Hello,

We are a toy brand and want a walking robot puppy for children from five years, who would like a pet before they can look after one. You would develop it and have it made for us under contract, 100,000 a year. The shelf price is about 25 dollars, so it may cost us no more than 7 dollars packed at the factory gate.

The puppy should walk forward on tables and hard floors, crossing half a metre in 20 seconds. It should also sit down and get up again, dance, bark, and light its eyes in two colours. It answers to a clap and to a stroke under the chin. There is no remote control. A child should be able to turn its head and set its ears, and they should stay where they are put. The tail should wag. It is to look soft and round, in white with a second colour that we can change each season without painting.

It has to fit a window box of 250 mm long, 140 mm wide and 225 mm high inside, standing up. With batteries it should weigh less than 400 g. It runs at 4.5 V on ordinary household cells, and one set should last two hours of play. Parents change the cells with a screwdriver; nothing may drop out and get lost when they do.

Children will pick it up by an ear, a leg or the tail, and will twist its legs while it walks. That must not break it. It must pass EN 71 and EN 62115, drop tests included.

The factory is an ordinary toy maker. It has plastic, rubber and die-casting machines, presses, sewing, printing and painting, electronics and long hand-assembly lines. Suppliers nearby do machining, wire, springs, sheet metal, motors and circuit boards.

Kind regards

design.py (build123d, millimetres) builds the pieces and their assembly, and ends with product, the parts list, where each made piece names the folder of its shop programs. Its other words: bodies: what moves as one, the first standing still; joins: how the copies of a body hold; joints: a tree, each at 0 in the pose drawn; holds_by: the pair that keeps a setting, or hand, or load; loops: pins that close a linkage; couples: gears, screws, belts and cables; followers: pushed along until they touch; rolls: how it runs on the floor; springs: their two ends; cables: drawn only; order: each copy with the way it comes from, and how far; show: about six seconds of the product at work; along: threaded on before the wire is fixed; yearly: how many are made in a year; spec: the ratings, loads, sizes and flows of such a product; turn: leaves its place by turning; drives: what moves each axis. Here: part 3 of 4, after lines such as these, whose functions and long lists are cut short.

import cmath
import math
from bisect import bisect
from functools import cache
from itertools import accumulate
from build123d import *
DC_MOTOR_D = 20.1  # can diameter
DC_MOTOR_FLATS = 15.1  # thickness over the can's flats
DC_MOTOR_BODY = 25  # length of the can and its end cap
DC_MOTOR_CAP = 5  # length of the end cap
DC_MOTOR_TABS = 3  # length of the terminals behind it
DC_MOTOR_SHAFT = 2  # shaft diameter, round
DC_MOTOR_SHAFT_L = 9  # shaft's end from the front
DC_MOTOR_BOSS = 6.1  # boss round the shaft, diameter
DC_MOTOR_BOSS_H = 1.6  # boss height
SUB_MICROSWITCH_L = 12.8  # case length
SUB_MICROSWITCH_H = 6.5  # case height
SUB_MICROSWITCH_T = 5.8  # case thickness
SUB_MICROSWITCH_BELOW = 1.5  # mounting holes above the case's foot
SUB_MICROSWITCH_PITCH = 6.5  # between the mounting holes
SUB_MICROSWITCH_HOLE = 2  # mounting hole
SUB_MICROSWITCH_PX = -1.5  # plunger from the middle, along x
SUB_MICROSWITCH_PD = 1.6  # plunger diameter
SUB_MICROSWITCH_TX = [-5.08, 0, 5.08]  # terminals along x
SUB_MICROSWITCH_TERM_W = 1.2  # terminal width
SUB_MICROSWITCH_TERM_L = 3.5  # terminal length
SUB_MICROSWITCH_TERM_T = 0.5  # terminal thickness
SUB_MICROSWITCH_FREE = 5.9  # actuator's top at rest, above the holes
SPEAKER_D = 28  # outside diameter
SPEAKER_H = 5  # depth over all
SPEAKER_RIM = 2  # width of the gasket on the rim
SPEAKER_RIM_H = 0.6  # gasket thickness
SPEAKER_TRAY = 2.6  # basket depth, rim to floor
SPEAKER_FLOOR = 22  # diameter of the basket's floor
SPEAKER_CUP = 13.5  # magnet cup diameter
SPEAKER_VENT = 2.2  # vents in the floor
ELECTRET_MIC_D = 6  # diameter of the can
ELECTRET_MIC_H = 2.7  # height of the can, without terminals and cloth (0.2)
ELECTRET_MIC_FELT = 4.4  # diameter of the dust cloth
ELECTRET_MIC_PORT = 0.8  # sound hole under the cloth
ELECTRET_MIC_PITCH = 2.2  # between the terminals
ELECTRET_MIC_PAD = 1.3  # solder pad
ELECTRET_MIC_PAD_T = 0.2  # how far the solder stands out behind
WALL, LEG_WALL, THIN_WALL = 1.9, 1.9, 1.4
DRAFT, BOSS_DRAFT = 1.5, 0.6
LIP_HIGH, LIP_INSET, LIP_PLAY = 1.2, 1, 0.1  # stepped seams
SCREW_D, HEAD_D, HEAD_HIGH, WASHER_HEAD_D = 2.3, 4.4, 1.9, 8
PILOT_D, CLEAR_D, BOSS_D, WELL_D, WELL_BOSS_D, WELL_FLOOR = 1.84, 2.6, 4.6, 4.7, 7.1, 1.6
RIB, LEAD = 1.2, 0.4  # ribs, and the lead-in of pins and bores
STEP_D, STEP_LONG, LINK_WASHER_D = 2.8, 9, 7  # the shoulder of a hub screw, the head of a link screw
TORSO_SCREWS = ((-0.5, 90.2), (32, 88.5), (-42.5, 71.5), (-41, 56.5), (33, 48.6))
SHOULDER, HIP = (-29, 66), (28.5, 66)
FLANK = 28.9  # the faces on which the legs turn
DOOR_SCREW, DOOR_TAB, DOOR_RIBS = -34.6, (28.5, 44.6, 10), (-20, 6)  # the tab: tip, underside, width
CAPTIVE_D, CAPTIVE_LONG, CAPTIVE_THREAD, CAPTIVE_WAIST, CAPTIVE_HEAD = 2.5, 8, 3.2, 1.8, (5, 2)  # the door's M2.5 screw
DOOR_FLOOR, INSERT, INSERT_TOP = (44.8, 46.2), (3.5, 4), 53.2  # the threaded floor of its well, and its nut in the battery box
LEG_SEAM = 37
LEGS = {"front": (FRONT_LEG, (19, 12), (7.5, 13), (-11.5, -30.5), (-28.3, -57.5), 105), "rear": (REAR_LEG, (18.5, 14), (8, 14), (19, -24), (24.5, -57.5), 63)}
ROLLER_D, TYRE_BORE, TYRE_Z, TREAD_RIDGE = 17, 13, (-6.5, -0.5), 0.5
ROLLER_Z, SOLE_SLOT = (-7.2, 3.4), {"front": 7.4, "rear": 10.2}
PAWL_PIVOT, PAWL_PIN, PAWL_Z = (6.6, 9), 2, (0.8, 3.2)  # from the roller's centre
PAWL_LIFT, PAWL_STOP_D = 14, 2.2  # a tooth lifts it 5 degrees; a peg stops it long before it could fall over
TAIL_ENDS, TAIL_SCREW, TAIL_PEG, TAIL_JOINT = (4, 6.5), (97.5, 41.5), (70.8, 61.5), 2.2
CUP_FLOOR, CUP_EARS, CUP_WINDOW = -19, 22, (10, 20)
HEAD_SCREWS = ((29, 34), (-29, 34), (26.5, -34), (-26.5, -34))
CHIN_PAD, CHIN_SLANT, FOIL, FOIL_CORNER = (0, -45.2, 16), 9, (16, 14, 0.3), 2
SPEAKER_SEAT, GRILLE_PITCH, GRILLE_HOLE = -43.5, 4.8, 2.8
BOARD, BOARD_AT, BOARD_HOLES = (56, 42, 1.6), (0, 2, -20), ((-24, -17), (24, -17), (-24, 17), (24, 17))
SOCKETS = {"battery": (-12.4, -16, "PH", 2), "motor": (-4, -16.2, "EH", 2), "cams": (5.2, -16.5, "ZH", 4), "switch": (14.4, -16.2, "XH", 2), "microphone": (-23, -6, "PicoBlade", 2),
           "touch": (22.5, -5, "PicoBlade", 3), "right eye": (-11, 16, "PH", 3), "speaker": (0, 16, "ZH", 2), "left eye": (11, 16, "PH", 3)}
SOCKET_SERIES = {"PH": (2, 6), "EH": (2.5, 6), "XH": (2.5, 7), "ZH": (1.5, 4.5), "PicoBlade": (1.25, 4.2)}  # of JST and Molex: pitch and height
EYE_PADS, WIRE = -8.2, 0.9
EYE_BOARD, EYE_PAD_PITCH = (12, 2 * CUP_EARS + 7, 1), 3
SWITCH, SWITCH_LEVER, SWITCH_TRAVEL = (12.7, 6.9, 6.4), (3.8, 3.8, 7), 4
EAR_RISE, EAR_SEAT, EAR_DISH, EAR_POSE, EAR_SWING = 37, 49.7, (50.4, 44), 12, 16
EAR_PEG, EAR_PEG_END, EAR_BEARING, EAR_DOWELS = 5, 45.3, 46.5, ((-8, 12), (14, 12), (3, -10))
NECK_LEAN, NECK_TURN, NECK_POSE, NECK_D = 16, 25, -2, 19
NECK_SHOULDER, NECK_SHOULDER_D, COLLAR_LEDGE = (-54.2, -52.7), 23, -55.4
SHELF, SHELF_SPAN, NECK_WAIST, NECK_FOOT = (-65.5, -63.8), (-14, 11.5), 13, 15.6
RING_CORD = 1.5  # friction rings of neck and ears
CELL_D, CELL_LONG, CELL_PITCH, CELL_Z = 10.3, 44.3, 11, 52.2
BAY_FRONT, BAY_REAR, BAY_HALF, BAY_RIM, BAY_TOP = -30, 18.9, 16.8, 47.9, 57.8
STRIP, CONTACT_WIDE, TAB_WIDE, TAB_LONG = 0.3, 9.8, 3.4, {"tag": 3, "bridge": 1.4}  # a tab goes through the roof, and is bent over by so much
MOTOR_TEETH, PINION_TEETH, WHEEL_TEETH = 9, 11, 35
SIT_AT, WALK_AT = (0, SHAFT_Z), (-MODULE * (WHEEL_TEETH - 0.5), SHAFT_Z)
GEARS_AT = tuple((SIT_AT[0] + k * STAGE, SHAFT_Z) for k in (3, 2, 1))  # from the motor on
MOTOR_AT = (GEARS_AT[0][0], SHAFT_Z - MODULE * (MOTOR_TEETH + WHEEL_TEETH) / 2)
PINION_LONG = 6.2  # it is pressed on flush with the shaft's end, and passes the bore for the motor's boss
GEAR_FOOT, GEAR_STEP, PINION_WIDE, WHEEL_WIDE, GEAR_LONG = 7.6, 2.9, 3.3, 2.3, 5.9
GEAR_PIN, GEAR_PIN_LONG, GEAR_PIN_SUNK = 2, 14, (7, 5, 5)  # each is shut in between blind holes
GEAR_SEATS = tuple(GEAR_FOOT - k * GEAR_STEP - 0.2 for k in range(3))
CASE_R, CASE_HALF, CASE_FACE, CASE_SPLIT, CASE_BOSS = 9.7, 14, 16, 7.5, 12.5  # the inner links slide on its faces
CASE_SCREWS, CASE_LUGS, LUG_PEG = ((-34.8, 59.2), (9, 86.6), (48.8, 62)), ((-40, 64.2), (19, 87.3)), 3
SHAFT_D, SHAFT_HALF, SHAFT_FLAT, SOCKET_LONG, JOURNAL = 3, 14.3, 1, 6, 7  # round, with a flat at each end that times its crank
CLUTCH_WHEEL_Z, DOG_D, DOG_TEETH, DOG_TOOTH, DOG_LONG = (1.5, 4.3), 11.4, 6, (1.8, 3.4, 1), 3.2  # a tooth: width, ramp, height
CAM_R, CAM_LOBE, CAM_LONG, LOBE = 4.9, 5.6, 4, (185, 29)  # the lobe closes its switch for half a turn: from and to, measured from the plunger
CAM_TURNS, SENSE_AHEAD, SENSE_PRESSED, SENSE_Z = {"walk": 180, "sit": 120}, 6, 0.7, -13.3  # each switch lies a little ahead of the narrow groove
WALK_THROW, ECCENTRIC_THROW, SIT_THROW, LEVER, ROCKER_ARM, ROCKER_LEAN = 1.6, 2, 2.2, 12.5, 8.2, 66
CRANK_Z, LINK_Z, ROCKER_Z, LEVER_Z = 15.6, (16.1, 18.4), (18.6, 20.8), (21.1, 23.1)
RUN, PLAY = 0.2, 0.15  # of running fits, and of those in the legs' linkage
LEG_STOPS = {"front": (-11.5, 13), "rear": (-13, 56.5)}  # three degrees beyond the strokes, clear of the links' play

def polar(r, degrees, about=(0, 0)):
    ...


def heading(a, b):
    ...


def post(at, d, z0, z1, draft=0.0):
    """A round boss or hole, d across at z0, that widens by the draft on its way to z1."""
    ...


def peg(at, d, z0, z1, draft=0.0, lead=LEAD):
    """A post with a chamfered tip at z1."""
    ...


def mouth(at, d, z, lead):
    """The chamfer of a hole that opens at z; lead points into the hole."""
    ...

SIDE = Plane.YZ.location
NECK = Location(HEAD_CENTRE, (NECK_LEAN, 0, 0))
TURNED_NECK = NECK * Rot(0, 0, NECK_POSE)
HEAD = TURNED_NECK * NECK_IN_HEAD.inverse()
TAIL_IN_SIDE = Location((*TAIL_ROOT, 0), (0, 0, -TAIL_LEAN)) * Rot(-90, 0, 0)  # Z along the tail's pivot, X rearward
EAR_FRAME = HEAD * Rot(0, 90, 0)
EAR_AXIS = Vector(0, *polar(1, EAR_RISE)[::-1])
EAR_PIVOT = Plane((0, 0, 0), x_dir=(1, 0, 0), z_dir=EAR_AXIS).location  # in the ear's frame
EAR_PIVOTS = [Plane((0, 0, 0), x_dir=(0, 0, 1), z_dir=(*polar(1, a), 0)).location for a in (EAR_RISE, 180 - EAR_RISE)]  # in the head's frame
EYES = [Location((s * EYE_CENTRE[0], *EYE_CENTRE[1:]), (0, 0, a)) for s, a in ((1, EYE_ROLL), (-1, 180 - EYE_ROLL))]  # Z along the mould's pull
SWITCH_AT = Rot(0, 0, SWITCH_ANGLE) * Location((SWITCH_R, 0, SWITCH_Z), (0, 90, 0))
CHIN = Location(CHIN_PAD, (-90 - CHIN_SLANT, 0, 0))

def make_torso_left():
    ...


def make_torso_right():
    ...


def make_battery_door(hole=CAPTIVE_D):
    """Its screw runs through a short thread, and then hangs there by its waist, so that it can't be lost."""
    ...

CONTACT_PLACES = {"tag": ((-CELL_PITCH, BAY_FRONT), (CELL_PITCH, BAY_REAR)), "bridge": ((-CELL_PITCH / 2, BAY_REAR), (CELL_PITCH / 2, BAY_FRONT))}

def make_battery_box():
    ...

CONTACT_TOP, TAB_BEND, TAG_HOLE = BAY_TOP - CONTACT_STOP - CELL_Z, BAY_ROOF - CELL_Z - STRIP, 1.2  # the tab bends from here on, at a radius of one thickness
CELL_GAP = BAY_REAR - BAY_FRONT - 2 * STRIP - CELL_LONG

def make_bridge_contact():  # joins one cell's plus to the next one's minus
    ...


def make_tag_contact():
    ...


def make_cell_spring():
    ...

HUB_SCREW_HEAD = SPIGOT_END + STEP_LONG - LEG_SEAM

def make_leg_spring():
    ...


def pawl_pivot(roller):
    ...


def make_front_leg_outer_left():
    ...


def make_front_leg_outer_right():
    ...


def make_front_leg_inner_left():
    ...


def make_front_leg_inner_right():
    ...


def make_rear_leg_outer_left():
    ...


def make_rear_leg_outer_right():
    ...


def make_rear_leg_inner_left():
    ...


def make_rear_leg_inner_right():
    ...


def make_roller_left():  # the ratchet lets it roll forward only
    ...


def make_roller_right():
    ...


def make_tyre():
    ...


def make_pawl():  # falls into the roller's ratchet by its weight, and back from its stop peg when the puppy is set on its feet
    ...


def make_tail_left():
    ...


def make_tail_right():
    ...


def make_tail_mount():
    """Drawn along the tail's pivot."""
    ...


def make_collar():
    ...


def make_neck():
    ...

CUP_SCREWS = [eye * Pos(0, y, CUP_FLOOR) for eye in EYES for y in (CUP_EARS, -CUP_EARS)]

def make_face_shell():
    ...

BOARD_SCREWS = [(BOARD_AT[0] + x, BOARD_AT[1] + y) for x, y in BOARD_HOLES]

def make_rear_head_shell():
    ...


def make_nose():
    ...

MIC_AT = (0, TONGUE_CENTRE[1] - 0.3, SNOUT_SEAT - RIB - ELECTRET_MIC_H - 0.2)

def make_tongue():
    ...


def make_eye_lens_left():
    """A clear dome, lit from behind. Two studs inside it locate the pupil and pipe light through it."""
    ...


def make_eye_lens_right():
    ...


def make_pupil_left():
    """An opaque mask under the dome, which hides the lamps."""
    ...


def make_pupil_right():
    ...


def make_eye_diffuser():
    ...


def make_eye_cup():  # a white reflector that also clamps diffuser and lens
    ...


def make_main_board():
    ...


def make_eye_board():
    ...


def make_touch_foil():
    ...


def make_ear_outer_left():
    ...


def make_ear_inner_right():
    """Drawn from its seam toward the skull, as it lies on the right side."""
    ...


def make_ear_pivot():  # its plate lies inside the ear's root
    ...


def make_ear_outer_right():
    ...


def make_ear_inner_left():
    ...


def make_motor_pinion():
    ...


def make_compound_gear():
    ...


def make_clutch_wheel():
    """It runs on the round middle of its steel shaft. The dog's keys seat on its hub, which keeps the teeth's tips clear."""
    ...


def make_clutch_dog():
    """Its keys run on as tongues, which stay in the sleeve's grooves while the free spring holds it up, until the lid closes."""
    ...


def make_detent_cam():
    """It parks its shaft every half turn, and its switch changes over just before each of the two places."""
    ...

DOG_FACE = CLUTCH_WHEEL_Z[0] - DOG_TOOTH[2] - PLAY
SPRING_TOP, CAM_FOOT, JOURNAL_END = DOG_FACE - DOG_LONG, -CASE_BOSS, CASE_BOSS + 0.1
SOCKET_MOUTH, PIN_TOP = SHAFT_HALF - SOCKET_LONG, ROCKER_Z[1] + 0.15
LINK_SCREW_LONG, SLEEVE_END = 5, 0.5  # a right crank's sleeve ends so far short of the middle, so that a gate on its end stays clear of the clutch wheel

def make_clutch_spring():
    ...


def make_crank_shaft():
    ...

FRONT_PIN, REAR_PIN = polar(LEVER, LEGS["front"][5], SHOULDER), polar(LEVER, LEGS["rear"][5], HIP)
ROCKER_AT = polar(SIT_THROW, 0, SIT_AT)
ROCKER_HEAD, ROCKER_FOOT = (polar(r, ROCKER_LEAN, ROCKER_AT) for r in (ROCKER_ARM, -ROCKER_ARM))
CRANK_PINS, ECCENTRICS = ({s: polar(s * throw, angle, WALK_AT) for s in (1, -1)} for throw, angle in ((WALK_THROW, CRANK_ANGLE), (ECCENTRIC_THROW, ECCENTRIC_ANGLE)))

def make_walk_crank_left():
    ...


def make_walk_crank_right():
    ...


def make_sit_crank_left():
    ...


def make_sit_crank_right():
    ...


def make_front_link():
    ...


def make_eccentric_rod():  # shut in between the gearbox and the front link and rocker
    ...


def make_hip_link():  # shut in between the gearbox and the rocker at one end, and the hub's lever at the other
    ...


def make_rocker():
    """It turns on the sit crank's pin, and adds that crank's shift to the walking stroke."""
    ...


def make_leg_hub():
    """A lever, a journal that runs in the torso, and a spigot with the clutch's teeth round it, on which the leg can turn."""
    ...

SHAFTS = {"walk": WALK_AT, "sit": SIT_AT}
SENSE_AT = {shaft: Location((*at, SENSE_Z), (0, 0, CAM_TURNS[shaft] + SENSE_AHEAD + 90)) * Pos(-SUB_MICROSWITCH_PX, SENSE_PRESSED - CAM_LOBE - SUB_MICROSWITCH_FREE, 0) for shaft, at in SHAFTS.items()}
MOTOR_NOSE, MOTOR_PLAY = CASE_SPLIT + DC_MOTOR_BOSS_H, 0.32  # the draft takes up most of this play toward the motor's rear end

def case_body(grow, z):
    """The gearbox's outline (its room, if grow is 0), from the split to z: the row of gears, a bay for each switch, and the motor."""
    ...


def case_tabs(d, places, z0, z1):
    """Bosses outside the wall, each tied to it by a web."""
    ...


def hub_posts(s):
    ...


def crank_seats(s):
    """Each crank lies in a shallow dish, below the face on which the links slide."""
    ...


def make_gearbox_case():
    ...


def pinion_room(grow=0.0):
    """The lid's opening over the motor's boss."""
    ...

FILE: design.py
def make_gearbox_lid():
    tab = CASE_SPLIT + WELL_FLOOR
    heads = [GEAR_FOOT - k * GEAR_STEP + GEAR_LONG + 0.2 for k in range(3)]
    with BuildPart() as lid:
        add([case_body(THIN_WALL, CASE_FACE), *hub_posts(1)])
        add(case_tabs(BOSS_D + 0.6, CASE_SCREWS, CASE_SPLIT, tab) + case_tabs(LUG_PEG + 2.2, CASE_LUGS, CASE_SPLIT, tab) + [peg(p, LUG_PEG, CASE_SPLIT + 1, z) for p in CASE_LUGS for z in (CASE_SPLIT - 2.5, tab + 3)])
        add(case_body(0, CASE_HALF), mode=Mode.SUBTRACT)
        add([post(p, GEAR_PIN + 2.1, z, CASE_HALF, BOSS_DRAFT) for p, z in zip(GEARS_AT, heads)])
        thrust = [post(p, JOURNAL + 2.8, CLUTCH_WHEEL_Z[1] + 0.05, CASE_HALF, BOSS_DRAFT) for p in SHAFTS.values()]  # the clutch wheels bear on these
        add([thrust[0], thrust[1].cut(post(GEARS_AT[2], 2 * CASE_R, 0, heads[2]))])
        # A collar, open toward the first gear, keeps the motor down and centres its boss, so that the pinion's mesh is set by this one moulding
        add(post(MOTOR_AT, DC_MOTOR_BOSS + 3, CASE_SPLIT + 0.05, CASE_HALF, 8).cut(post(GEARS_AT[0], 2 * CASE_R, CASE_SPLIT, CASE_HALF, -BOSS_DRAFT)))
        add([post(MOTOR_AT, DC_MOTOR_BOSS + 0.05, CASE_SPLIT, MOTOR_NOSE), mouth(MOTOR_AT, DC_MOTOR_BOSS + 0.05, CASE_SPLIT + 0.05, LEAD), pinion_room()], mode=Mode.SUBTRACT)
        add([at * post((SUB_MICROSWITCH_PX, -0.6), 2.6, SUB_MICROSWITCH_T + 0.15, CASE_HALF - SENSE_Z, BOSS_DRAFT) for at in SENSE_AT.values()])  # they keep the switches on their pins
        for p, z, sunk, head in zip(GEARS_AT, GEAR_SEATS, GEAR_PIN_SUNK, heads):
            add([post(p, GEAR_PIN + 0.12, z - sunk + GEAR_PIN_LONG + 0.1, z, BOSS_DRAFT), mouth(p, GEAR_PIN + 0.12, head, 0.3)], mode=Mode.SUBTRACT)
        add([post(p, JOURNAL + PLAY, CRANK_Z, 0, BOSS_DRAFT) for p in SHAFTS.values()] + crank_seats(1) + [post(p, CLEAR_D, CASE_SPLIT, tab) for p in CASE_SCREWS], mode=Mode.SUBTRACT)
    return lid.part


# ======== Bought parts

def cross_head_screw(outline, high):
    with BuildPart() as screw:
        with BuildSketch(Plane.XZ):
            Polygon(*outline, (0, high), align=None)
        revolve(axis=Axis.Z)
        with BuildSketch(Plane.XY.offset(high)):
            Rectangle(2.4, 0.55)
            Rectangle(0.55, 2.4)
        extrude(amount=-1.1, mode=Mode.SUBTRACT)
    return screw.part


def tapping_screw(long, head=HEAD_D, step=0):
    shank = [(SCREW_D / 2, -step), (STEP_D / 2, -step), (STEP_D / 2, 0)] if step else [(SCREW_D / 2, 0)]
    washer = [(head / 2, 0), (head / 2, 0.6), (HEAD_D / 2, 0.6)] if head > HEAD_D else [(HEAD_D / 2, 0)]
    tip = -step - long
    return cross_head_screw([(0, tip), (0.25, tip), (SCREW_D / 2, tip + 0.8 * SCREW_D), *shank, *washer, (HEAD_D / 2, 1.1), (1.45, HEAD_HIGH)], HEAD_HIGH)


def make_screw():
    return tapping_screw(8)


def make_ear_screw():
    return tapping_screw(6, WASHER_HEAD_D)


def make_link_screw():
    return tapping_screw(LINK_SCREW_LONG, LINK_WASHER_D)


def make_hub_screw():
    return tapping_screw(6, step=STEP_LONG)


def make_door_screw():
    (head, high), tip, r, waist = CAPTIVE_HEAD, -CAPTIVE_LONG, CAPTIVE_D / 2, CAPTIVE_WAIST / 2
    return cross_head_screw([(0, tip), (waist, tip), (r, tip + 0.35), (r, tip + CAPTIVE_THREAD), (waist, tip + CAPTIVE_THREAD), (waist, 0), (head / 2, 0), (head / 2, high / 2), (1.5, high)], high)


def make_door_insert():
    with BuildPart() as insert:
        Cylinder(INSERT[0] / 2, INSERT[1], align=(Align.CENTER, Align.CENTER, Align.MAX))
        Hole(CAPTIVE_D / 2)
    return insert.part


def make_gear_pin():
    with BuildPart() as pin:
        Cylinder(GEAR_PIN / 2, GEAR_PIN_LONG, align=(Align.CENTER, Align.CENTER, Align.MIN))
        chamfer(pin.edges().filter_by(GeomType.CIRCLE), 0.2)
    return pin.part


def o_ring(bore):
    with BuildPart() as ring:
        Torus((bore + RING_CORD) / 2, RING_CORD / 2)
    return ring.part


def make_neck_ring():
    return o_ring(NECK_D)


def make_ear_ring():
    return o_ring(EAR_PEG)


def make_cell():
    with BuildPart() as cell:
        Cylinder(CELL_D / 2, CELL_LONG - 1.2, align=(Align.CENTER, Align.CENTER, Align.MIN))
        chamfer(cell.edges().filter_by(GeomType.CIRCLE), 0.4)
        Cylinder(1.85, CELL_LONG, align=(Align.CENTER, Align.CENTER, Align.MIN))
    return cell.part


def make_power_switch():
    long, wide, high = SWITCH
    with BuildPart() as body:
        Box(long, wide, high, align=(Align.CENTER, Align.CENTER, Align.MIN))
        with Locations((0, 0, high)):
            Box(SWITCH_LEVER[0] + SWITCH_TRAVEL + 0.1, SWITCH_LEVER[1] + 0.2, 4, mode=Mode.SUBTRACT)
        with GridLocations(SWITCH_TRAVEL, 1, 3, 1):
            Box(0.5, 1.4, 3.5, align=(Align.CENTER, Align.CENTER, Align.MAX))
    return body.part


def make_power_switch_lever():
    with BuildPart() as lever:
        with Locations((-SWITCH_TRAVEL / 2, 0, SWITCH[2] - 1.95)):
            Box(*SWITCH_LEVER[:2], SWITCH_LEVER[2] + 1.95, align=(Align.CENTER, Align.CENTER, Align.MIN))
        chamfer(lever.edges().group_by(Axis.Z)[-1], 0.4)
    return lever.part


def motor_can(width, top, length):
    with BuildSketch(Plane.XY.offset(top)) as outline:
        Circle(width / 2)
        Rectangle(width + 1, DC_MOTOR_FLATS + width - DC_MOTOR_D, mode=Mode.INTERSECT)
    return extrude(outline.sketch, -length)


def make_dc_motor_motor():
    top = Align.CENTER, Align.CENTER, Align.MAX
    with BuildPart() as motor:
        add(motor_can(DC_MOTOR_D, 0, DC_MOTOR_BODY - DC_MOTOR_CAP))
        fillet(motor.faces().sort_by(Axis.Z)[-1].edges(), 0.9)  # the can is drawn from sheet
        add(motor_can(DC_MOTOR_D - 1, DC_MOTOR_CAP - DC_MOTOR_BODY, DC_MOTOR_CAP))  # plastic end cap
        Cylinder(DC_MOTOR_BOSS / 2, DC_MOTOR_BOSS_H, align=(Align.CENTER, Align.CENTER, Align.MIN))
        Cylinder(DC_MOTOR_SHAFT / 2 + 0.02, 2 * DC_MOTOR_BOSS_H + 2, mode=Mode.SUBTRACT)
        with Locations((0, 0, -DC_MOTOR_BODY)):
            Cylinder(DC_MOTOR_BOSS / 2, DC_MOTOR_TABS / 2, align=top)  # rear bearing
        with Locations((-DC_MOTOR_D * 0.33, 0, -DC_MOTOR_BODY), (DC_MOTOR_D * 0.33, 0, -DC_MOTOR_BODY)):
            Box(0.4, DC_MOTOR_D * 0.1, DC_MOTOR_TABS, align=top)  # terminals
    return motor.part


def make_dc_motor_shaft():
    with BuildPart() as shaft:
        with Locations((0, 0, -DC_MOTOR_BOSS_H - 0.9)):
            Cylinder(DC_MOTOR_SHAFT / 2, DC_MOTOR_SHAFT_L + DC_MOTOR_BOSS_H + 0.9, align=(Align.CENTER, Align.CENTER, Align.MIN))
        chamfer(shaft.edges().group_by(Axis.Z)[-1], 0.2)
    return shaft.part


def make_sub_microswitch_case():
    top = SUB_MICROSWITCH_H - SUB_MICROSWITCH_BELOW
    with BuildPart() as case:
        with Locations((0, top - SUB_MICROSWITCH_H / 2, SUB_MICROSWITCH_T / 2)):
            Box(SUB_MICROSWITCH_L, SUB_MICROSWITCH_H, SUB_MICROSWITCH_T)
        chamfer(case.edges().filter_by(Axis.Z), 0.4)
        with Locations((-SUB_MICROSWITCH_PITCH / 2, 0, SUB_MICROSWITCH_T / 2), (SUB_MICROSWITCH_PITCH / 2, 0, SUB_MICROSWITCH_T / 2)):
            Cylinder(SUB_MICROSWITCH_HOLE / 2, SUB_MICROSWITCH_T, mode=Mode.SUBTRACT)
        with Locations(Location((SUB_MICROSWITCH_PX, top - 1, SUB_MICROSWITCH_T / 2), (90, 0, 0))):
            Cylinder(SUB_MICROSWITCH_PD / 2 + 0.05, 2.4, mode=Mode.SUBTRACT)  # the plunger's guide
        with BuildSketch(Plane.XY.offset(SUB_MICROSWITCH_T - 1.2)):
            with Locations((0, top - SUB_MICROSWITCH_H / 2)):
                Rectangle(SUB_MICROSWITCH_L, SUB_MICROSWITCH_H)
                Rectangle(SUB_MICROSWITCH_L - 0.4, SUB_MICROSWITCH_H - 0.4, mode=Mode.SUBTRACT)
        extrude(amount=0.15, mode=Mode.SUBTRACT)  # joint of case and cover
    return case.part


def make_sub_microswitch_plunger():
    foot = SUB_MICROSWITCH_H - SUB_MICROSWITCH_BELOW - 1.2
    with BuildPart() as plunger:
        with Locations(Location((SUB_MICROSWITCH_PX, (SUB_MICROSWITCH_FREE + foot) / 2, SUB_MICROSWITCH_T / 2), (90, 0, 0))):
            Cylinder(SUB_MICROSWITCH_PD / 2, SUB_MICROSWITCH_FREE - foot)
        fillet(plunger.edges().group_by(Axis.Y)[-1], SUB_MICROSWITCH_PD / 5)
    return plunger.part


def make_sub_microswitch_terminals():
    with BuildPart() as tabs:
        with Locations(*[(x, -SUB_MICROSWITCH_BELOW - SUB_MICROSWITCH_TERM_L / 2, SUB_MICROSWITCH_T / 2) for x in SUB_MICROSWITCH_TX]):
            Box(SUB_MICROSWITCH_TERM_T, SUB_MICROSWITCH_TERM_L, SUB_MICROSWITCH_TERM_W)
    return tabs.part


def make_speaker_basket():
    a, b, g = SPEAKER_D / 2 - SPEAKER_RIM - 0.8, SPEAKER_FLOOR / 2, -SPEAKER_RIM_H
    with BuildPart() as basket:
        with BuildSketch(Plane.XZ):  # 0.5 mm sheet, pressed to a tray with a flat rim
            with BuildLine():
                Polyline((0, -SPEAKER_TRAY), (b, -SPEAKER_TRAY), (a, g), (SPEAKER_D / 2, g), (SPEAKER_D / 2, g - 0.5), (a + 0.5, g - 0.5), (b + 0.4, -SPEAKER_TRAY - 0.5), (0, -SPEAKER_TRAY - 0.5), close=True)
            make_face()
        revolve(axis=Axis.Z)
        with PolarLocations((SPEAKER_CUP + SPEAKER_FLOOR) / 4, 6):
            Cylinder(SPEAKER_VENT / 2, 100, mode=Mode.SUBTRACT)
        with Locations((0, 0, -SPEAKER_H)):
            Cylinder(SPEAKER_CUP / 2, SPEAKER_H - SPEAKER_TRAY, align=(Align.CENTER, Align.CENTER, Align.MIN))  # the magnet in its cup
        fillet(basket.edges().group_by(Axis.Z)[0], 0.5)
    return basket.part


def make_speaker_cone():
    a, g, c = SPEAKER_D / 2 - SPEAKER_RIM, -SPEAKER_RIM_H, SPEAKER_CUP * 0.36
    roll, low = 0.07 * SPEAKER_D, -SPEAKER_TRAY + 0.6
    with BuildPart() as cone:
        with BuildSketch(Plane.XZ):  # rim, roll, cone and dome: one curve drawn twice, 0.25 mm apart
            with BuildLine():
                for up in (0, 0.25):
                    Line((a - 0.02, g + up), (a - 0.8, g + up))
                    ThreePointArc((a - 0.8, g + up), (a - 0.8 - roll / 2, g + up + 0.1 * roll), (a - 0.8 - roll, g + up))
                    Line((a - 0.8 - roll, g + up), (c, low + up))
                    ThreePointArc((c, low + up), (c / 2, low + up + 0.19 * c), (0, low + up + 0.25 * c))
                Line((a - 0.02, g), (a - 0.02, g + 0.25))
                Line((0, low + 0.25 * c), (0, low + 0.25 * c + 0.25))
            make_face()
        revolve(axis=Axis.Z)
    return cone.part


def make_speaker_gasket():
    with BuildPart() as gasket:
        Cylinder(SPEAKER_D / 2, SPEAKER_RIM_H, align=(Align.CENTER, Align.CENTER, Align.MAX))
        Cylinder(SPEAKER_D / 2 - SPEAKER_RIM, SPEAKER_RIM_H, align=(Align.CENTER, Align.CENTER, Align.MAX), mode=Mode.SUBTRACT)
    return gasket.part


def make_speaker_terminals():
    wide = (SPEAKER_FLOOR - SPEAKER_CUP) / 2 - 0.6
    with BuildPart() as terminals:
        with Locations((0, -(SPEAKER_FLOOR + SPEAKER_CUP) / 4, -SPEAKER_TRAY - 0.5)):
            Box(SPEAKER_CUP * 0.38, wide, 0.6, align=(Align.CENTER, Align.CENTER, Align.MAX))
        with Locations((-SPEAKER_CUP * 0.1, -(SPEAKER_FLOOR + SPEAKER_CUP) / 4, -SPEAKER_TRAY - 1.1), (SPEAKER_CUP * 0.1, -(SPEAKER_FLOOR + SPEAKER_CUP) / 4, -SPEAKER_TRAY - 1.1)):
            Cylinder(min(wide, SPEAKER_CUP * 0.2) * 0.4, 0.2, align=(Align.CENTER, Align.CENTER, Align.MAX))  # solder
    return terminals.part


def make_electret_mic_can():
    with BuildPart() as can:
        Cylinder(ELECTRET_MIC_D / 2, ELECTRET_MIC_H, align=(Align.CENTER, Align.CENTER, Align.MIN))
        fillet(can.edges().group_by(Axis.Z)[-1], 0.25)
        fillet(can.edges().group_by(Axis.Z)[0], 0.15)  # the edge is rolled over the board
        Cylinder(ELECTRET_MIC_D / 2 - 0.6, 0.2, align=(Align.CENTER, Align.CENTER, Align.MIN), mode=Mode.SUBTRACT)
        with Locations((0, 0, 0.2)):
            Cylinder(ELECTRET_MIC_D / 2 - 0.2, ELECTRET_MIC_H - 0.4, align=(Align.CENTER, Align.CENTER, Align.MIN), mode=Mode.SUBTRACT)
        with Locations((0, 0, ELECTRET_MIC_H)):
            Cylinder(ELECTRET_MIC_PORT / 2, 1, mode=Mode.SUBTRACT)
    return can.part


def make_electret_mic_cloth():
    with BuildPart() as cloth:
        with Locations((0, 0, ELECTRET_MIC_H)):
            Cylinder(ELECTRET_MIC_FELT / 2, 0.2, align=(Align.CENTER, Align.CENTER, Align.MIN))
    return cloth.part


def make_electret_mic_board():
    with BuildPart() as board:
        with Locations((0, 0, 0.2)):
            Cylinder(ELECTRET_MIC_D / 2 - 0.2, 0.4, align=(Align.CENTER, Align.CENTER, Align.MIN))
    return board.part


def make_electret_mic_terminals():
    with BuildPart() as terminals:
        with Locations((-ELECTRET_MIC_PITCH / 2, 0, 0.2), (ELECTRET_MIC_PITCH / 2, 0, 0.2)):
            Cylinder(ELECTRET_MIC_PAD / 2, ELECTRET_MIC_PAD_T + 0.2, align=(Align.CENTER, Align.CENTER, Align.MAX))
        with Locations((ELECTRET_MIC_PITCH / 2, 0, 0.2)):  # the track that joins ground to the can
            Box(ELECTRET_MIC_D / 2 - 0.6 - ELECTRET_MIC_PITCH / 2, ELECTRET_MIC_PAD / 2, 0.05, align=(Align.MIN, Align.CENTER, Align.MAX))
    return terminals.part

# ======== Where the pieces lie

SIDES = {"left": 1, "right": -1}
PIVOTS = {"front": SHOULDER, "rear": HIP}
FLIP = Rot(180, 0, 0)


def side(at, z, turn=0):
    """A place in the side view, z to the puppy's left."""
    return SIDE * Location((*at, z), (0, 0, turn))


def toward(s):
    """Points Z to the left (1) or to the right (-1)."""
    return Rot(90 - 90 * s, 0, 0)


def meshed(turn, teeth, at, next_teeth, next_at):
    """How the next gear stands when its teeth lie in the gaps of this one."""
    way = heading(at, next_at)
    return (way + 180 + 180 / next_teeth - (turn - way) * teeth / next_teeth) % 360


GEAR_TURNS = [meshed(0, WHEEL_TEETH, SIT_AT, PINION_TEETH, GEARS_AT[2])]
for k in (2, 1):
    GEAR_TURNS.insert(0, meshed(GEAR_TURNS[0], WHEEL_TEETH, GEARS_AT[k], PINION_TEETH, GEARS_AT[k - 1]))
PINION_TURN = meshed(GEAR_TURNS[0], WHEEL_TEETH, GEARS_AT[0], MOTOR_TEETH, MOTOR_AT)
LEG_LIST = [(leg, name, s) for leg in PIVOTS for name, s in SIDES.items()]  # the order in which their pieces are numbered


def on_leg(leg, s, at=(0, 0), out=0.0):
    """A place on a leg, so far out from its seam."""
    return side((PIVOTS[leg][0] + at[0], PIVOTS[leg][1] + at[1]), s * (LEG_SEAM + out))


EAR_AXES = {s: Vector(0, EAR_AXIS.Y, s * EAR_AXIS.Z) * -s for s in (1, -1)}  # in the ears' frame; a positive turn swings the tip forward
EARS = {s: EAR_FRAME * Location((0, 0, 0), EAR_AXES[s], EAR_POSE) for s in (1, -1)}
EYE_BOARDS = [HEAD * eye * Pos(0, 0, CUP_FLOOR - EYE_BOARD[2]) for eye in EYES]
SPEAKER_AT = HEAD * Pos(0, 0, SPEAKER_SEAT) * FLIP


def bay_end(x, y):
    """A place on an end wall of the battery bay, with X down and Z into the bay."""
    return Plane((x, y, CELL_Z), x_dir=(0, 0, -1), z_dir=(0, 1 if y == BAY_FRONT else -1, 0)).location


PLUS_AT, MINUS_AT = (bay_end(*p) for p in CONTACT_PLACES["tag"])
MINUS_ENDS = [bay_end(k * CELL_PITCH, BAY_REAR if k else BAY_FRONT) * Pos(0, 0, STRIP) for k in (-1, 0, 1)]

if __name__ == "__main__":
    screw, gear, pin, wheel, dog, shaft = make_screw(), make_compound_gear(), make_gear_pin(), make_clutch_wheel(), make_clutch_dog(), make_crank_shaft()
    cam, front_link, rod, rocker, hip_link, hub = make_detent_cam(), make_front_link(), make_eccentric_rod(), make_rocker(), make_hip_link(), make_leg_hub()
    link_screw, hub_screw, leg_spring = make_link_screw(), make_hub_screw(), make_leg_spring()
    switch, terminals, plunger = make_sub_microswitch_case(), make_sub_microswitch_terminals(), make_sub_microswitch_plunger()

    roller_left, roller_right, tyre, pawl = make_roller_left(), make_roller_right(), make_tyre(), make_pawl()
    diffuser, cup, eye_board, ear_pivot, ear_screw, ear_ring = make_eye_diffuser(), make_eye_cup(), make_eye_board(), make_ear_pivot(), make_ear_screw(), make_ear_ring()
    cell, bridge, tag, cell_spring, clutch_spring = make_cell(), make_bridge_contact(), make_tag_contact(), make_cell_spring(), make_clutch_spring()
    assembly = Compound(children=[
        SIDE * make_torso_left(),  # Torso left-1
        SIDE * make_torso_right(),  # Torso right-1
        *[side(p, -LIP_HIGH - WELL_FLOOR) * FLIP * screw for p in TORSO_SCREWS],  # Torso screw
        NECK * make_collar(),  # Collar-1
        NECK * Pos(0, 0, (NECK_SHOULDER[0] + COLLAR_LEDGE) / 2) * make_neck_ring(),  # Neck ring-1
        SIDE * TAIL_IN_SIDE * make_tail_mount(),  # Tail mount-1
        SIDE * make_tail_left(),  # Tail left-1
        SIDE * make_tail_right(),  # Tail right-1
        side(TAIL_SCREW, -TAIL_JOINT - WELL_FLOOR) * FLIP * screw,  # Tail screw-1

        make_battery_box(),  # Battery box-1
        *[at * tag for at in (PLUS_AT, MINUS_AT)],  # Tag contact
        *[bay_end(*p) * bridge for p in CONTACT_PLACES["bridge"]],  # Bridge contact
        *[at * cell_spring for at in MINUS_ENDS],  # Cell spring
        *[at * Pos(0, 0, CELL_GAP) * cell for at in MINUS_ENDS],  # Cell
        SIDE * make_battery_door(),  # Battery door-1
        Pos(0, DOOR_SCREW, INSERT_TOP) * make_door_insert(),  # Door insert-1
        Pos(0, DOOR_SCREW, DOOR_FLOOR[0]) * FLIP * make_door_screw(),  # Door screw-1

        SIDE * make_gearbox_case(),  # Gearbox case-1
        SIDE * make_gearbox_lid(),  # Gearbox lid-1
        *[side(p, CASE_SPLIT + WELL_FLOOR) * screw for p in CASE_SCREWS],  # Gearbox screw
        side(MOTOR_AT, CASE_SPLIT) * make_dc_motor_motor(),  # Motor-1
        side(MOTOR_AT, CASE_SPLIT) * make_dc_motor_shaft(),  # Motor shaft-1
        side(MOTOR_AT, CASE_SPLIT + DC_MOTOR_SHAFT_L - PINION_LONG, PINION_TURN) * make_motor_pinion(),  # Motor pinion-1
        *[side(p, z - sunk) * pin for p, z, sunk in zip(GEARS_AT, GEAR_SEATS, GEAR_PIN_SUNK)],  # Gear pin
        *[side(p, GEAR_FOOT - k * GEAR_STEP, GEAR_TURNS[k]) * gear for k, p in enumerate(GEARS_AT)],  # Compound gear
        *[side(p, 0) * shaft for p in (WALK_AT, SIT_AT)],  # Crank shaft
        *[side(p, CLUTCH_WHEEL_Z[0]) * wheel for p in (WALK_AT, SIT_AT)],  # Clutch wheel
        *[side(p, DOG_FACE, CAM_TURNS[name]) * dog for name, p in SHAFTS.items()],  # Clutch dog
        *[side(p, CAM_FOOT + CAM_LONG) * clutch_spring for p in (WALK_AT, SIT_AT)],  # Clutch spring
        *[side(p, CAM_FOOT, CAM_TURNS[name]) * cam for name, p in SHAFTS.items()],  # Detent cam
        *[SIDE * at * switch for at in SENSE_AT.values()],  # Cam switch
        *[SIDE * at * terminals for at in SENSE_AT.values()],  # Cam switch terminals
        *[SIDE * at * plunger for at in SENSE_AT.values()],  # Cam switch plunger
        side(WALK_AT, 0) * make_walk_crank_left(),  # Walk crank left-1
        side(WALK_AT, 0) * make_walk_crank_right(),  # Walk crank right-1
        side(SIT_AT, 0) * make_sit_crank_left(),  # Sit crank left-1
        side(SIT_AT, 0) * make_sit_crank_right(),  # Sit crank right-1
        *[side(p, s * PIN_TOP) * toward(s) * link_screw for s in (1, -1) for p in (CRANK_PINS[s], ROCKER_AT)],  # Link screw
        *[side(CRANK_PINS[s], s * ROCKER_Z[0], heading(CRANK_PINS[s], FRONT_PIN)) * toward(s) * front_link for s in (1, -1)],  # Front link
        *[side(ECCENTRICS[s], s * LINK_Z[0], heading(ECCENTRICS[s], ROCKER_FOOT)) * toward(s) * rod for s in (1, -1)],  # Eccentric rod
        *[side(ROCKER_AT, 0, ROCKER_LEAN) * toward(s) * rocker for s in (1, -1)],  # Rocker
        *[side(ROCKER_HEAD, s * LINK_Z[0], heading(ROCKER_HEAD, REAR_PIN)) * toward(s) * hip_link for s in (1, -1)],  # Hip link

        *[side(PIVOTS[leg], 0, LEGS[leg][5]) * toward(s) * hub for leg, _, s in LEG_LIST],  # Leg hub
        on_leg("front", 1) * make_front_leg_outer_left(),  # Front leg outer left-1
        on_leg("front", 1) * make_front_leg_inner_left(),  # Front leg inner left-1
        on_leg("front", -1) * make_front_leg_outer_right(),  # Front leg outer right-1
        on_leg("front", -1) * make_front_leg_inner_right(),  # Front leg inner right-1
        on_leg("rear", 1) * make_rear_leg_outer_left(),  # Rear leg outer left-1
        on_leg("rear", 1) * make_rear_leg_inner_left(),  # Rear leg inner left-1
        on_leg("rear", -1) * make_rear_leg_outer_right(),  # Rear leg outer right-1
        on_leg("rear", -1) * make_rear_leg_inner_right(),  # Rear leg inner right-1
        *[on_leg(leg, s, out=WELL_FLOOR) * toward(s) * leg_spring for leg, _, s in LEG_LIST],  # Leg spring
        *[on_leg(leg, s, out=HUB_SCREW_HEAD) * toward(s) * hub_screw for leg, _, s in LEG_LIST],  # Hub screw
        *[on_leg(leg, s, LEGS[leg][3], -WELL_FLOOR) * toward(-s) * screw for leg, _, s in LEG_LIST],  # Shin screw
        *[on_leg(leg, s, LEGS[leg][4], ROLLER_Z[0] - RUN - WELL_FLOOR) * toward(-s) * screw for leg, _, s in LEG_LIST],  # Paw screw
        *[on_leg(leg, 1, LEGS[leg][4]) * roller_left for leg in PIVOTS],  # Roller left
        *[on_leg(leg, -1, LEGS[leg][4]) * roller_right for leg in PIVOTS],  # Roller right
        *[on_leg(leg, s, LEGS[leg][4], sum(TYRE_Z) / 2) * tyre for leg, _, s in LEG_LIST],  # Tyre
        *[on_leg(leg, s, pawl_pivot(LEGS[leg][4]), sum(PAWL_Z) / 2) * pawl for leg, _, s in LEG_LIST],  # Pawl

        TURNED_NECK * make_neck(),  # Neck-1
        HEAD * make_face_shell(),  # Face shell-1
        HEAD * make_rear_head_shell(),  # Rear head shell-1
        *[HEAD * Pos(*p, -LIP_HIGH - WELL_FLOOR) * FLIP * screw for p in HEAD_SCREWS],  # Head screw
        HEAD * make_nose(),  # Nose-1
        HEAD * make_tongue(),  # Tongue-1
        HEAD * Pos(MIC_AT) * make_electret_mic_can(),  # Microphone can-1
        HEAD * Pos(MIC_AT) * make_electret_mic_cloth(),  # Microphone cloth-1
        HEAD * Pos(MIC_AT) * make_electret_mic_board(),  # Microphone board-1
        HEAD * Pos(MIC_AT) * make_electret_mic_terminals(),  # Microphone terminals-1
        HEAD * CHIN * make_touch_foil(),  # Touch foil-1
        HEAD * EYES[0] * make_eye_lens_left(),  # Eye lens left-1
        HEAD * EYES[1] * make_eye_lens_right(),  # Eye lens right-1
        HEAD * EYES[0] * make_pupil_left(),  # Pupil left-1
        HEAD * EYES[1] * make_pupil_right(),  # Pupil right-1
        *[HEAD * eye * diffuser for eye in EYES],  # Eye diffuser
        *[HEAD * eye * cup for eye in EYES],  # Eye cup
        *[at * eye_board for at in EYE_BOARDS],  # Eye board
        *[HEAD * at * Pos(0, 0, -EYE_BOARD[2]) * FLIP * screw for at in CUP_SCREWS],  # Eye screw
        SPEAKER_AT * make_speaker_basket(),  # Speaker basket-1
        SPEAKER_AT * make_speaker_cone(),  # Speaker cone-1
        SPEAKER_AT * make_speaker_gasket(),  # Speaker gasket-1
        SPEAKER_AT * make_speaker_terminals(),  # Speaker terminals-1
        HEAD * Pos(BOARD_AT) * make_main_board(),  # Main board-1
        *[HEAD * Pos(*p, BOARD_AT[2] + BOARD[2]) * screw for p in BOARD_SCREWS],  # Board screw
        HEAD * SWITCH_AT * make_power_switch(),  # Power switch-1
        HEAD * SWITCH_AT * make_power_switch_lever(),  # Power switch lever-1
        EARS[1] * make_ear_outer_left(),  # Ear outer left-1
        EARS[1] * make_ear_inner_left(),  # Ear inner left-1
        EARS[-1] * make_ear_outer_right(),  # Ear outer right-1
        EARS[-1] * make_ear_inner_right(),  # Ear inner right-1
        *[EARS[s] * Rot(0, 90 - 90 * s, 0) * EAR_PIVOT * ear_pivot for s in (1, -1)],  # Ear pivot
        *[HEAD * at * Pos(0, 0, (EAR_PEG_END + EAR_BEARING) / 2) * ear_ring for at in EAR_PIVOTS],  # Ear ring
        *[HEAD * at * Pos(0, 0, EAR_PEG_END) * FLIP * ear_screw for at in EAR_PIVOTS],  # Ear screw
    ])

# ======== The product

WHITE, PINK, NATURAL = "#f1f1ec plastic", "#ee8fd2 plastic", "#f4f0e0 plastic"
ACROSS = (1, 0, 0)
MOTOR_RPM, MOTOR_RATED, MOTOR_PEAK, EFFICIENCY = 7600, 0.0007, 0.0011, 0.66  # walking, at 4.5 V; N m; N m at the cut-off of 0.35 A; through four greased spur stages
PITCH = 0.45 * SCREW_D


def made(names, material, finish, **more):
    return {name: {"folder": name.lower().replace(" ", "_"), "material": material, "finish": finish, **more} for name in names}


def bought(names, what, **more):
    return {name: {"bought": what, **more} for name in names}


def special_screw(name, what, grams, d, pitch, start, end):
    return bought((name,), what, finish="zinc steel", material="steel", grams=grams, threads=[{"male": True, "d": d, "pitch": pitch, "from": (0, 0, -start), "to": (0, 0, -end)}])


def unit(what, *parts):
    return {name: {"bought": what, "material": material, "finish": finish, "grams": grams} for name, material, finish, grams in parts}


def copies(name, count):
    return [f"{name}-{k + 1}" for k in range(count)]


def where(frame, *point):
    return [round(v, 3) for v in (frame * Pos(*point or (0, 0, 0))).position]


def way(frame, *direction):
    return [round(b - a, 4) for a, b in zip(frame.position, (frame * Pos(*direction)).position)]


def hinge(name, on, at, moves=None, **more):
    """A hinge across the puppy, at a point of the side view."""
    return {"name": name, "type": "hinge", "on": on, "moves": moves or name, "at": at if len(at) == 3 else (0, *at), "axis": ACROSS, **more}


def put(names, direction, travel):
    return {"put": [names] if isinstance(names, str) else names, "from": list(direction), "travel": travel}


def group(name, *steps):
    return {"group": name, "steps": list(steps)}


LEFT, RIGHT, DOWN = (1, 0, 0), (-1, 0, 0), (0, 0, -1)
AHEAD, BEHIND, NECK_UP = way(HEAD, 0, 0, 1), way(HEAD, 0, 0, -1), way(NECK, 0, 0, 1)
SPEAKER, MICROPHONE = [f"Speaker {part}-1" for part in ("basket", "cone", "gasket", "terminals")], [f"Microphone {part}-1" for part in ("can", "cloth", "board", "terminals")]
SPRUNG_CONTACTS = dict(zip(copies("Cell spring", 3), (*copies("Bridge contact", 2), "Tag contact-2")))
SWITCHES = [[f"Cam switch{part}-{k}" for part in ("", " terminals", " plunger")] for k in (1, 2)]
GEAR_NAMES = ("first gear", "second gear", "third gear")
leg_bodies, leg_joints, leg_loops, leg_joins, leg_groups, leg_steps, link_steps, pawls, wheels = {}, [], [], [], [], [], [], [], []
for k, (leg, hand, s) in enumerate(LEG_LIST, 1):
    name, paw, inward, outward = f"{leg} {hand} leg", LEGS[leg][4], (-s, 0, 0), (s, 0, 0)
    outer, inner, roller = f"{leg.title()} leg outer {hand}-1", f"{leg.title()} leg inner {hand}-1", f"Roller {hand}-{1 + (leg == 'rear')}"
    leg_bodies |= {name: [outer, inner, *(f"{piece}-{k}" for piece in ("Leg hub", "Leg spring", "Hub screw", "Shin screw", "Paw screw"))], f"{leg} {hand} roller": [roller, f"Tyre-{k}"], f"{leg} {hand} pawl": [f"Pawl-{k}"]}
    leg_joints += [hinge(f"{hand} {'shoulder' if leg == 'front' else 'hip'}", "torso", (s * FLANK, *PIVOTS[leg]), name, range=LEG_STOPS[leg]),
                   hinge(f"{leg} {hand} roller", name, where(on_leg(leg, s, paw))),
                   hinge(f"{leg} {hand} pawl", name, where(on_leg(leg, s, pawl_pivot(paw), sum(PAWL_Z) / 2)), range=[-PAWL_LIFT, 1])]
    leg_joins.append([f"Tyre-{k}", roller, "press"])
    pawls.append({"joint": f"{leg} {hand} pawl", "between": [f"Pawl-{k}", roller], "toward": 1})
    wheels.append([f"{leg} {hand} roller", f"Tyre-{k}"])
    leg_groups += [group(f"{leg} {hand} wheel", {"put": [roller]}, put(f"Tyre-{k}", inward, 10)),
                   group(name, {"put": [outer]}, put(f"Pawl-{k}", inward, 15), put(f"@{leg} {hand} wheel", inward, 15), put(inner, inward, 20), put([f"Shin screw-{k}", f"Paw screw-{k}"], inward, 25))]
    leg_steps += [put(f"@{name}", outward, 30), put(f"Leg spring-{k}", outward, 15), put(f"Hub screw-{k}", outward, 25)]
for k, (hand, s) in enumerate(SIDES.items(), 1):
    near, far = (s * sum(z) / 2 for z in (LINK_Z, ROCKER_Z))
    leg_bodies |= {f"{hand} {piece.lower()}": [f"{piece}-{k}"] for piece in ("Front link", "Eccentric rod", "Rocker", "Hip link")}
    leg_joints += [hinge(f"{hand} front link", "walk shaft", (far, *CRANK_PINS[s])), hinge(f"{hand} eccentric rod", "walk shaft", (near, *ECCENTRICS[s])),
                   hinge(f"{hand} rocker", "sit shaft", (far, *ROCKER_AT)), hinge(f"{hand} hip link", f"{hand} rocker", (near, *ROCKER_HEAD))]
    leg_loops += [{"between": [f"{hand} front link", f"front {hand} leg"], "at": (far, *FRONT_PIN), "axis": ACROSS},
                  {"between": [f"{hand} eccentric rod", f"{hand} rocker"], "at": (near, *ROCKER_FOOT), "axis": ACROSS},
                  {"between": [f"{hand} hip link", f"rear {hand} leg"], "at": (near, *REAR_PIN), "axis": ACROSS}]
    link_steps += [put(f"{piece}-{k}", (s, 0, 0), 10) for piece in ("Eccentric rod", "Front link", "Hip link", "Rocker")] + [put([f"Link screw-{2 * k - 1}", f"Link screw-{2 * k}"], (s, 0, 0), 10)]


def slack(x, y, r, start, turn, z0, z1):
    """A coil of wire inside the head."""
    steps = round(abs(turn) / 80)
    return [(*polar(r, start + turn * k / steps, (x, y)), z0 + (z1 - z0) * k / steps) for k in range(steps + 1)]


def wire(colour, socket, pin, in_torso, in_head):
    """One wire, from its terminal to a pin of the main board. From the torso it goes up through the neck, each in its own place, and on in a bow."""
    x, y, series, ways = SOCKETS[socket]
    pitch, high = SOCKET_SERIES[series]
    plug = [(BOARD_AT[0] + x + (pin - (ways - 1) / 2) * pitch, BOARD_AT[1] + y, BOARD_AT[2] + BOARD[2] + z) for z in (high + 7, high)]
    points = [("torso", p) for p in in_torso] + [("head", where(HEAD, *p)) for p in in_head]
    if in_torso:
        pair, row = divmod(pin, 2)
        slot = 1.2 * ((("battery", 0), ("motor", 0), ("cams", 1), ("cams", 0)).index((socket, pair)) - 1.5)
        points += [(body, where(NECK, slot, 1.2 * row - 0.6, z)) for body, z in (("torso", SHELF[0] - 0.5), ("head", -41))]
        points += [("head", where(HEAD, slot + (plug[0][0] - slot) * part, y, z)) for part, y, z in ((0.2, -33 - row, 6 + row), (0.5, -25 - row, 16 + row), (0.8, plug[0][1] - 1, 7))]
    points += [("head", where(HEAD, *p)) for p in plug]
    spots = [Vector(p) for _, p in points]
    ways = [(b - a).normalized() for a, b in zip(spots, spots[1:])]
    return {"d": WIRE, "finish": f"{colour} plastic", "through": [[body, list(p), list((a + b).normalized())] for (body, p), a, b in zip(points, ways[:1] + ways, ways + ways[-1:])]}


def up_the_chest(k):
    """From under the gearbox, round its front end, to the mouth of the neck; four wires lie side by side."""
    x = -10.5 - k
    return [(x, -33.6, 60.6), (x, -35.6, 65), (x, -36.8, 76), (x + 1.5, -35, 79.3), (k - 5.5, -29 - 0.4 * k, 80)]


in_head = lambda frame, *points: [where(frame, *p) for p in points]
TAG_TIP = (-TAB_BEND - 2 * STRIP, 0, TAG_HOLE - TAB_LONG["tag"])
TO_THE_NECK = {"walk": lambda k: [(6.6, -37.4 + 0.3 * k, 71.5 + 1.2 * k), (6.6 - k, -37.6, 76), (5.6 - k, -35, 79.4), (3 - k, -29.5, 79.9)],
               "sit": lambda k: [(7.5, -13.2 - 0.6 * k, 88.8 - 0.9 * k), (11 - k, -19, 86.3), (10 - k, -24.5 + k, 83), (4.5 + k, -26, 81.8)]}
# Supply: one rail of 4.5 V from three AAA cells, 1.5 A at most, through the power switch and a resettable fuse on the main board. There is no stop button.
# Motor (0.2 A walking, 0.75 A starting): H-bridge with a shunt; once it runs, the controller cuts it off at 0.35 A.
# Cam switches: two controller inputs. The walking shaft's changes over at each mid stroke, where the controller parks the legs before it sits;
# the other opens as the puppy comes to stand, and closes as it comes to sit. Battery, motor and switches share the neck: four pairs of 26 AWG,
# whose three plugs go up its 9 mm bore one by one, and into the main board while the face is still off. Only the two eyes have plugs of the same kind.
# Speaker: pulse-width driver. Microphone: preamplifier. Chin foil: capacitive input. Eyes: two low-side switches, 25 mA each.
# The face's leads have a loop of slack, so that it can be held 80 mm off the head while they are plugged in.
CABLES = [
    wire("red", "battery", 0, [where(PLUS_AT, *TAG_TIP), *up_the_chest(0)], []),
    wire("black", "battery", 1, [where(MINUS_AT, *TAG_TIP), (10.5, 17, 60.6), (-6, -14, 60.5), (-11, -27, 60.6), *up_the_chest(1)], []),
    *(wire(colour, "motor", k, [(-19.9, MOTOR_AT[0] + (2 * k - 1) * 0.33 * DC_MOTOR_D, MOTOR_AT[1]), (-19.9, 25.5 + 12 * k, 60.3 - 1.5 * k), (-19.9, 23, 60.4 - 1.2 * k), (-17 - 2 * k, 19, 60.7),
                                *((-12.5 - k, y, 60.6) for y in (10, -12, -26)), *up_the_chest(2 + k)], []) for k, colour in enumerate(("yellow", "blue"))),
    *(wire(colour, "cams", first + k, [*(where(SIDE * SENSE_AT[shaft], *p) for p in ((SUB_MICROSWITCH_TX[k], -4.6, 3.5), (k - 0.5, -2.9, 14.5), (k - 0.5, -3.6, 17.6), (k - 0.5, -6.3, 19.5))),
                                       *TO_THE_NECK[shaft](k)], []) for shaft, first, colour in (("walk", 2, "brown"), ("sit", 0, "white")) for k in (0, 1)),
    *(wire("red", "switch", k, [], [*in_head(SWITCH_AT, *((-k * SWITCH_TRAVEL, 0, z) for z in (-3.5, -8))), (18.5 + k, -16.7, 3 - 3 * k)]) for k in (0, 1)),
    *(wire("green", "speaker", k, [], [*in_head(HEAD.inverse() * SPEAKER_AT, ((2 * k - 1) * 1.35, -8.9, -3.9), (2 * k - 1, -12, -8)), (2 * k - 1, 26, -27), (2 * k - 1, 30, -9), (2 * k - 1, 24, -1)]) for k in (0, 1)),
    *(wire("grey", "microphone", k, [], [*in_head(Pos(MIC_AT), *(((k - 0.5) * ELECTRET_MIC_PITCH, 0, z) for z in (-0.2, -5))), *slack(-2, -12, 9 + k, -60, 660, 34, 20), (2 * k - 14, -17, 9), (2 * k - 21, -8, 2)])
      for k in (0, 1)),
    wire("orange", "touch", 0, [], [*in_head(CHIN, (5, 0, FOIL[2]), (5.5, 0, 4)), *slack(17, -22, 9, 200, -760, 14, 3), (17, -9, 1)]),
    *(wire(colour, f"{hand} eye", k, [], [*in_head(eye * Pos(0, 0, CUP_FLOOR - EYE_BOARD[2]), *(((k - 1) * EYE_PAD_PITCH, EYE_PADS, z) for z in (0, -5))),
                                          *slack(17 * s, 7, 12 + k, 90 - 180 * s, -420 * s, 1, -1)])
      for (hand, s), eye in zip(SIDES.items(), EYES) for k, colour in enumerate(("red", "blue", "purple")))]

product = {
    "name": "Walking robot puppy toy",
    "yearly": 100000,
    "pieces": {
        **made(("Torso left", "Torso right", "Battery door", "Battery box", "Face shell", "Rear head shell", "Neck", "Eye cup", "Gearbox case", "Gearbox lid"), "ABS", WHITE),
        **made([f"{leg} leg {shell} {hand}" for leg in ("Front", "Rear") for shell in ("outer", "inner") for hand in SIDES], "ABS", PINK),
        **made([f"Ear {shell} {hand}" for shell in ("outer", "inner") for hand in SIDES], "ABS", PINK),
        **made(("Collar", "Nose", "Tongue", "Tail left", "Tail right", "Tail mount", "Ear pivot"), "ABS", PINK),
        **made(("Eye lens left", "Eye lens right"), "PC", "clear"),
        **made(("Eye diffuser",), "PC", "#bfbdd6 plastic"),
        **made(("Pupil left", "Pupil right"), "ABS", "black plastic"),
        **made(("Motor pinion", "Compound gear", "Clutch wheel", "Clutch dog", "Detent cam", "Walk crank left", "Walk crank right", "Sit crank left", "Sit crank right", "Front link", "Eccentric rod",
                "Rocker", "Hip link", "Leg hub", "Roller left", "Roller right", "Pawl"), "acetal (POM)", NATURAL),
        **made(("Tyre",), "TPE", PINK),
        **made(("Crank shaft",), "cold-heading steel C10C", "steel"),
        **made(("Clutch spring", "Leg spring"), "spring steel", "steel"),
        **made(("Tag contact", "Bridge contact"), "steel DC01", "nickel", set=True),
        **made(("Cell spring",), "spring steel", "nickel"),
        **made(("Touch foil",), "copper", "copper"),
        **made(("Main board", "Eye board"), "FR4", "green paint"),
        **bought(("Torso screw", "Head screw", "Shin screw", "Paw screw", "Gearbox screw", "Eye screw", "Board screw", "Tail screw"), "TAPPING 2.3x8"),
        **special_screw("Ear screw", "washer-head tapping screw 2.3 x 6", 0.5, SCREW_D, -PITCH, 0, 6),
        **special_screw("Link screw", "washer-head tapping screw 2.3 x 5", 0.4, SCREW_D, -PITCH, 0, LINK_SCREW_LONG),
        **special_screw("Hub screw", "step tapping screw 2.3 x 6, shoulder 2.8 x 9", 0.7, SCREW_D, -PITCH, STEP_LONG, STEP_LONG + 6),
        **special_screw("Door screw", "captive pan-head screw M2.5 x 8, waisted", 0.45, CAPTIVE_D, 0.45, CAPTIVE_LONG - CAPTIVE_THREAD, CAPTIVE_LONG),
        **bought(("Door insert",), "INSERT M2.5x4"),
        **bought(("Gear pin",), f"ISO2338 {GEAR_PIN}x{GEAR_PIN_LONG}"),
        **bought(("Neck ring",), f"ORING {NECK_D}x{RING_CORD}"),
        **bought(("Ear ring",), f"ORING {EAR_PEG}x{RING_CORD}"),
        **bought(("Cell",), "CELL AAA"),
        **unit("small brushed DC motor 130, 6 V, 12500 rpm, suppressed by a varistor", ("Motor", "steel", "zinc steel", 16.6), ("Motor shaft", "steel", "steel", 0.27)),
        **unit("subminiature microswitch 12.8 x 6.5 x 5.8, 1 A 125 V, PCB", ("Cam switch", "pbt", "black plastic", 0.45), ("Cam switch plunger", "pbt", "red plastic", 0.01),
               ("Cam switch terminals", "brass", "silver-plated", 0.066)),
        **unit("slide switch 12.7 x 6.9, lever 7, 1 A 30 V", ("Power switch", "steel", "zinc steel", 1.1), ("Power switch lever", "PA6", NATURAL, 0.15)),
        **unit("small loudspeaker 28 x 5, 8 ohm, 0.5 W", ("Speaker basket", "zinc steel", "zinc steel", 5.2), ("Speaker cone", "polyester film", "black", 0.16),
               ("Speaker gasket", "grey board", "grey", 0.08), ("Speaker terminals", "epoxy board with solder pads", "green", 0.03)),
        **unit("electret microphone capsule 6 x 2.7, solder pads, -42 dB", ("Microphone can", "aluminium", "aluminium", 0.16), ("Microphone cloth", "polyester cloth", "black", 0.001),
               ("Microphone board", "glass epoxy board", "green", 0.084), ("Microphone terminals", "tinned copper", "tin", 0.004))},

    "bodies": {
        "torso": ["Torso left-1"],
        "head": ["Neck-1", "Face shell-1", "Rear head shell-1", "Nose-1", "Tongue-1", *MICROPHONE, "Touch foil-1", *SPEAKER, "Main board-1", "Power switch-1",
                 *(f"{piece} {hand}-1" for piece in ("Eye lens", "Pupil") for hand in SIDES), *copies("Eye diffuser", 2), *copies("Eye cup", 2), *copies("Eye board", 2),
                 *copies("Head screw", 4), *copies("Eye screw", 4), *copies("Board screw", 4)],
        **{f"{hand} ear": [f"Ear outer {hand}-1", f"Ear inner {hand}-1", f"Ear pivot-{k}", f"Ear screw-{k}", f"Ear ring-{k}"] for k, hand in enumerate(SIDES, 1)},
        "tail": ["Tail left-1", "Tail right-1", "Tail screw-1"],
        "power switch": ["Power switch lever-1"],
        "rotor": ["Motor shaft-1", "Motor pinion-1"],
        **{name: [f"Compound gear-{k}"] for k, name in enumerate(GEAR_NAMES, 1)},
        **{f"{shaft} {body}": [f"{piece}-{k}"] for k, shaft in enumerate(SHAFTS, 1)
           for body, piece in (("wheel", "Clutch wheel"), ("dog", "Clutch dog"), ("detent", "Detent cam"), ("plunger", "Cam switch plunger"))},
        **{f"{shaft} shaft": [f"Crank shaft-{k}", *(f"{shaft.title()} crank {hand}-1" for hand in SIDES), f"Link screw-{k}", f"Link screw-{k + 2}"] for k, shaft in enumerate(SHAFTS, 1)},
        **leg_bodies},
    "joins": [
        ["Motor pinion-1", "Motor shaft-1", "press"], *([piece, "Gearbox case-1", "press"] for piece in copies("Gear pin", 3) + copies("Cam switch", 2)),
        *([f"{shaft.title()} crank {hand}-1", f"Crank shaft-{k}", "press"] for k, shaft in enumerate(SHAFTS, 1) for hand in SIDES),
        ["Door insert-1", "Battery box-1", "press"], *([contact, "Battery box-1", "stake"] for contact in ("Tag contact-1", *SPRUNG_CONTACTS.values())),  # their tabs are bent over
        *([spring, contact, "solder"] for spring, contact in SPRUNG_CONTACTS.items()),
        *([piece, "Face shell-1", "glue"] for piece in ("Nose-1", "Tongue-1", "Touch foil-1")), ["Microphone can-1", "Tongue-1", "glue"],
        ["Speaker gasket-1", "Rear head shell-1", "glue"],
        *([f"Ear inner {hand}-1", piece, "glue"] for k, hand in enumerate(SIDES, 1) for piece in (f"Ear outer {hand}-1", f"Ear pivot-{k}")),
        *([f"Eye lens {hand}-1", piece, "glue"] for hand in SIDES for piece in (f"Pupil {hand}-1", "Face shell-1")),
        *leg_joins],
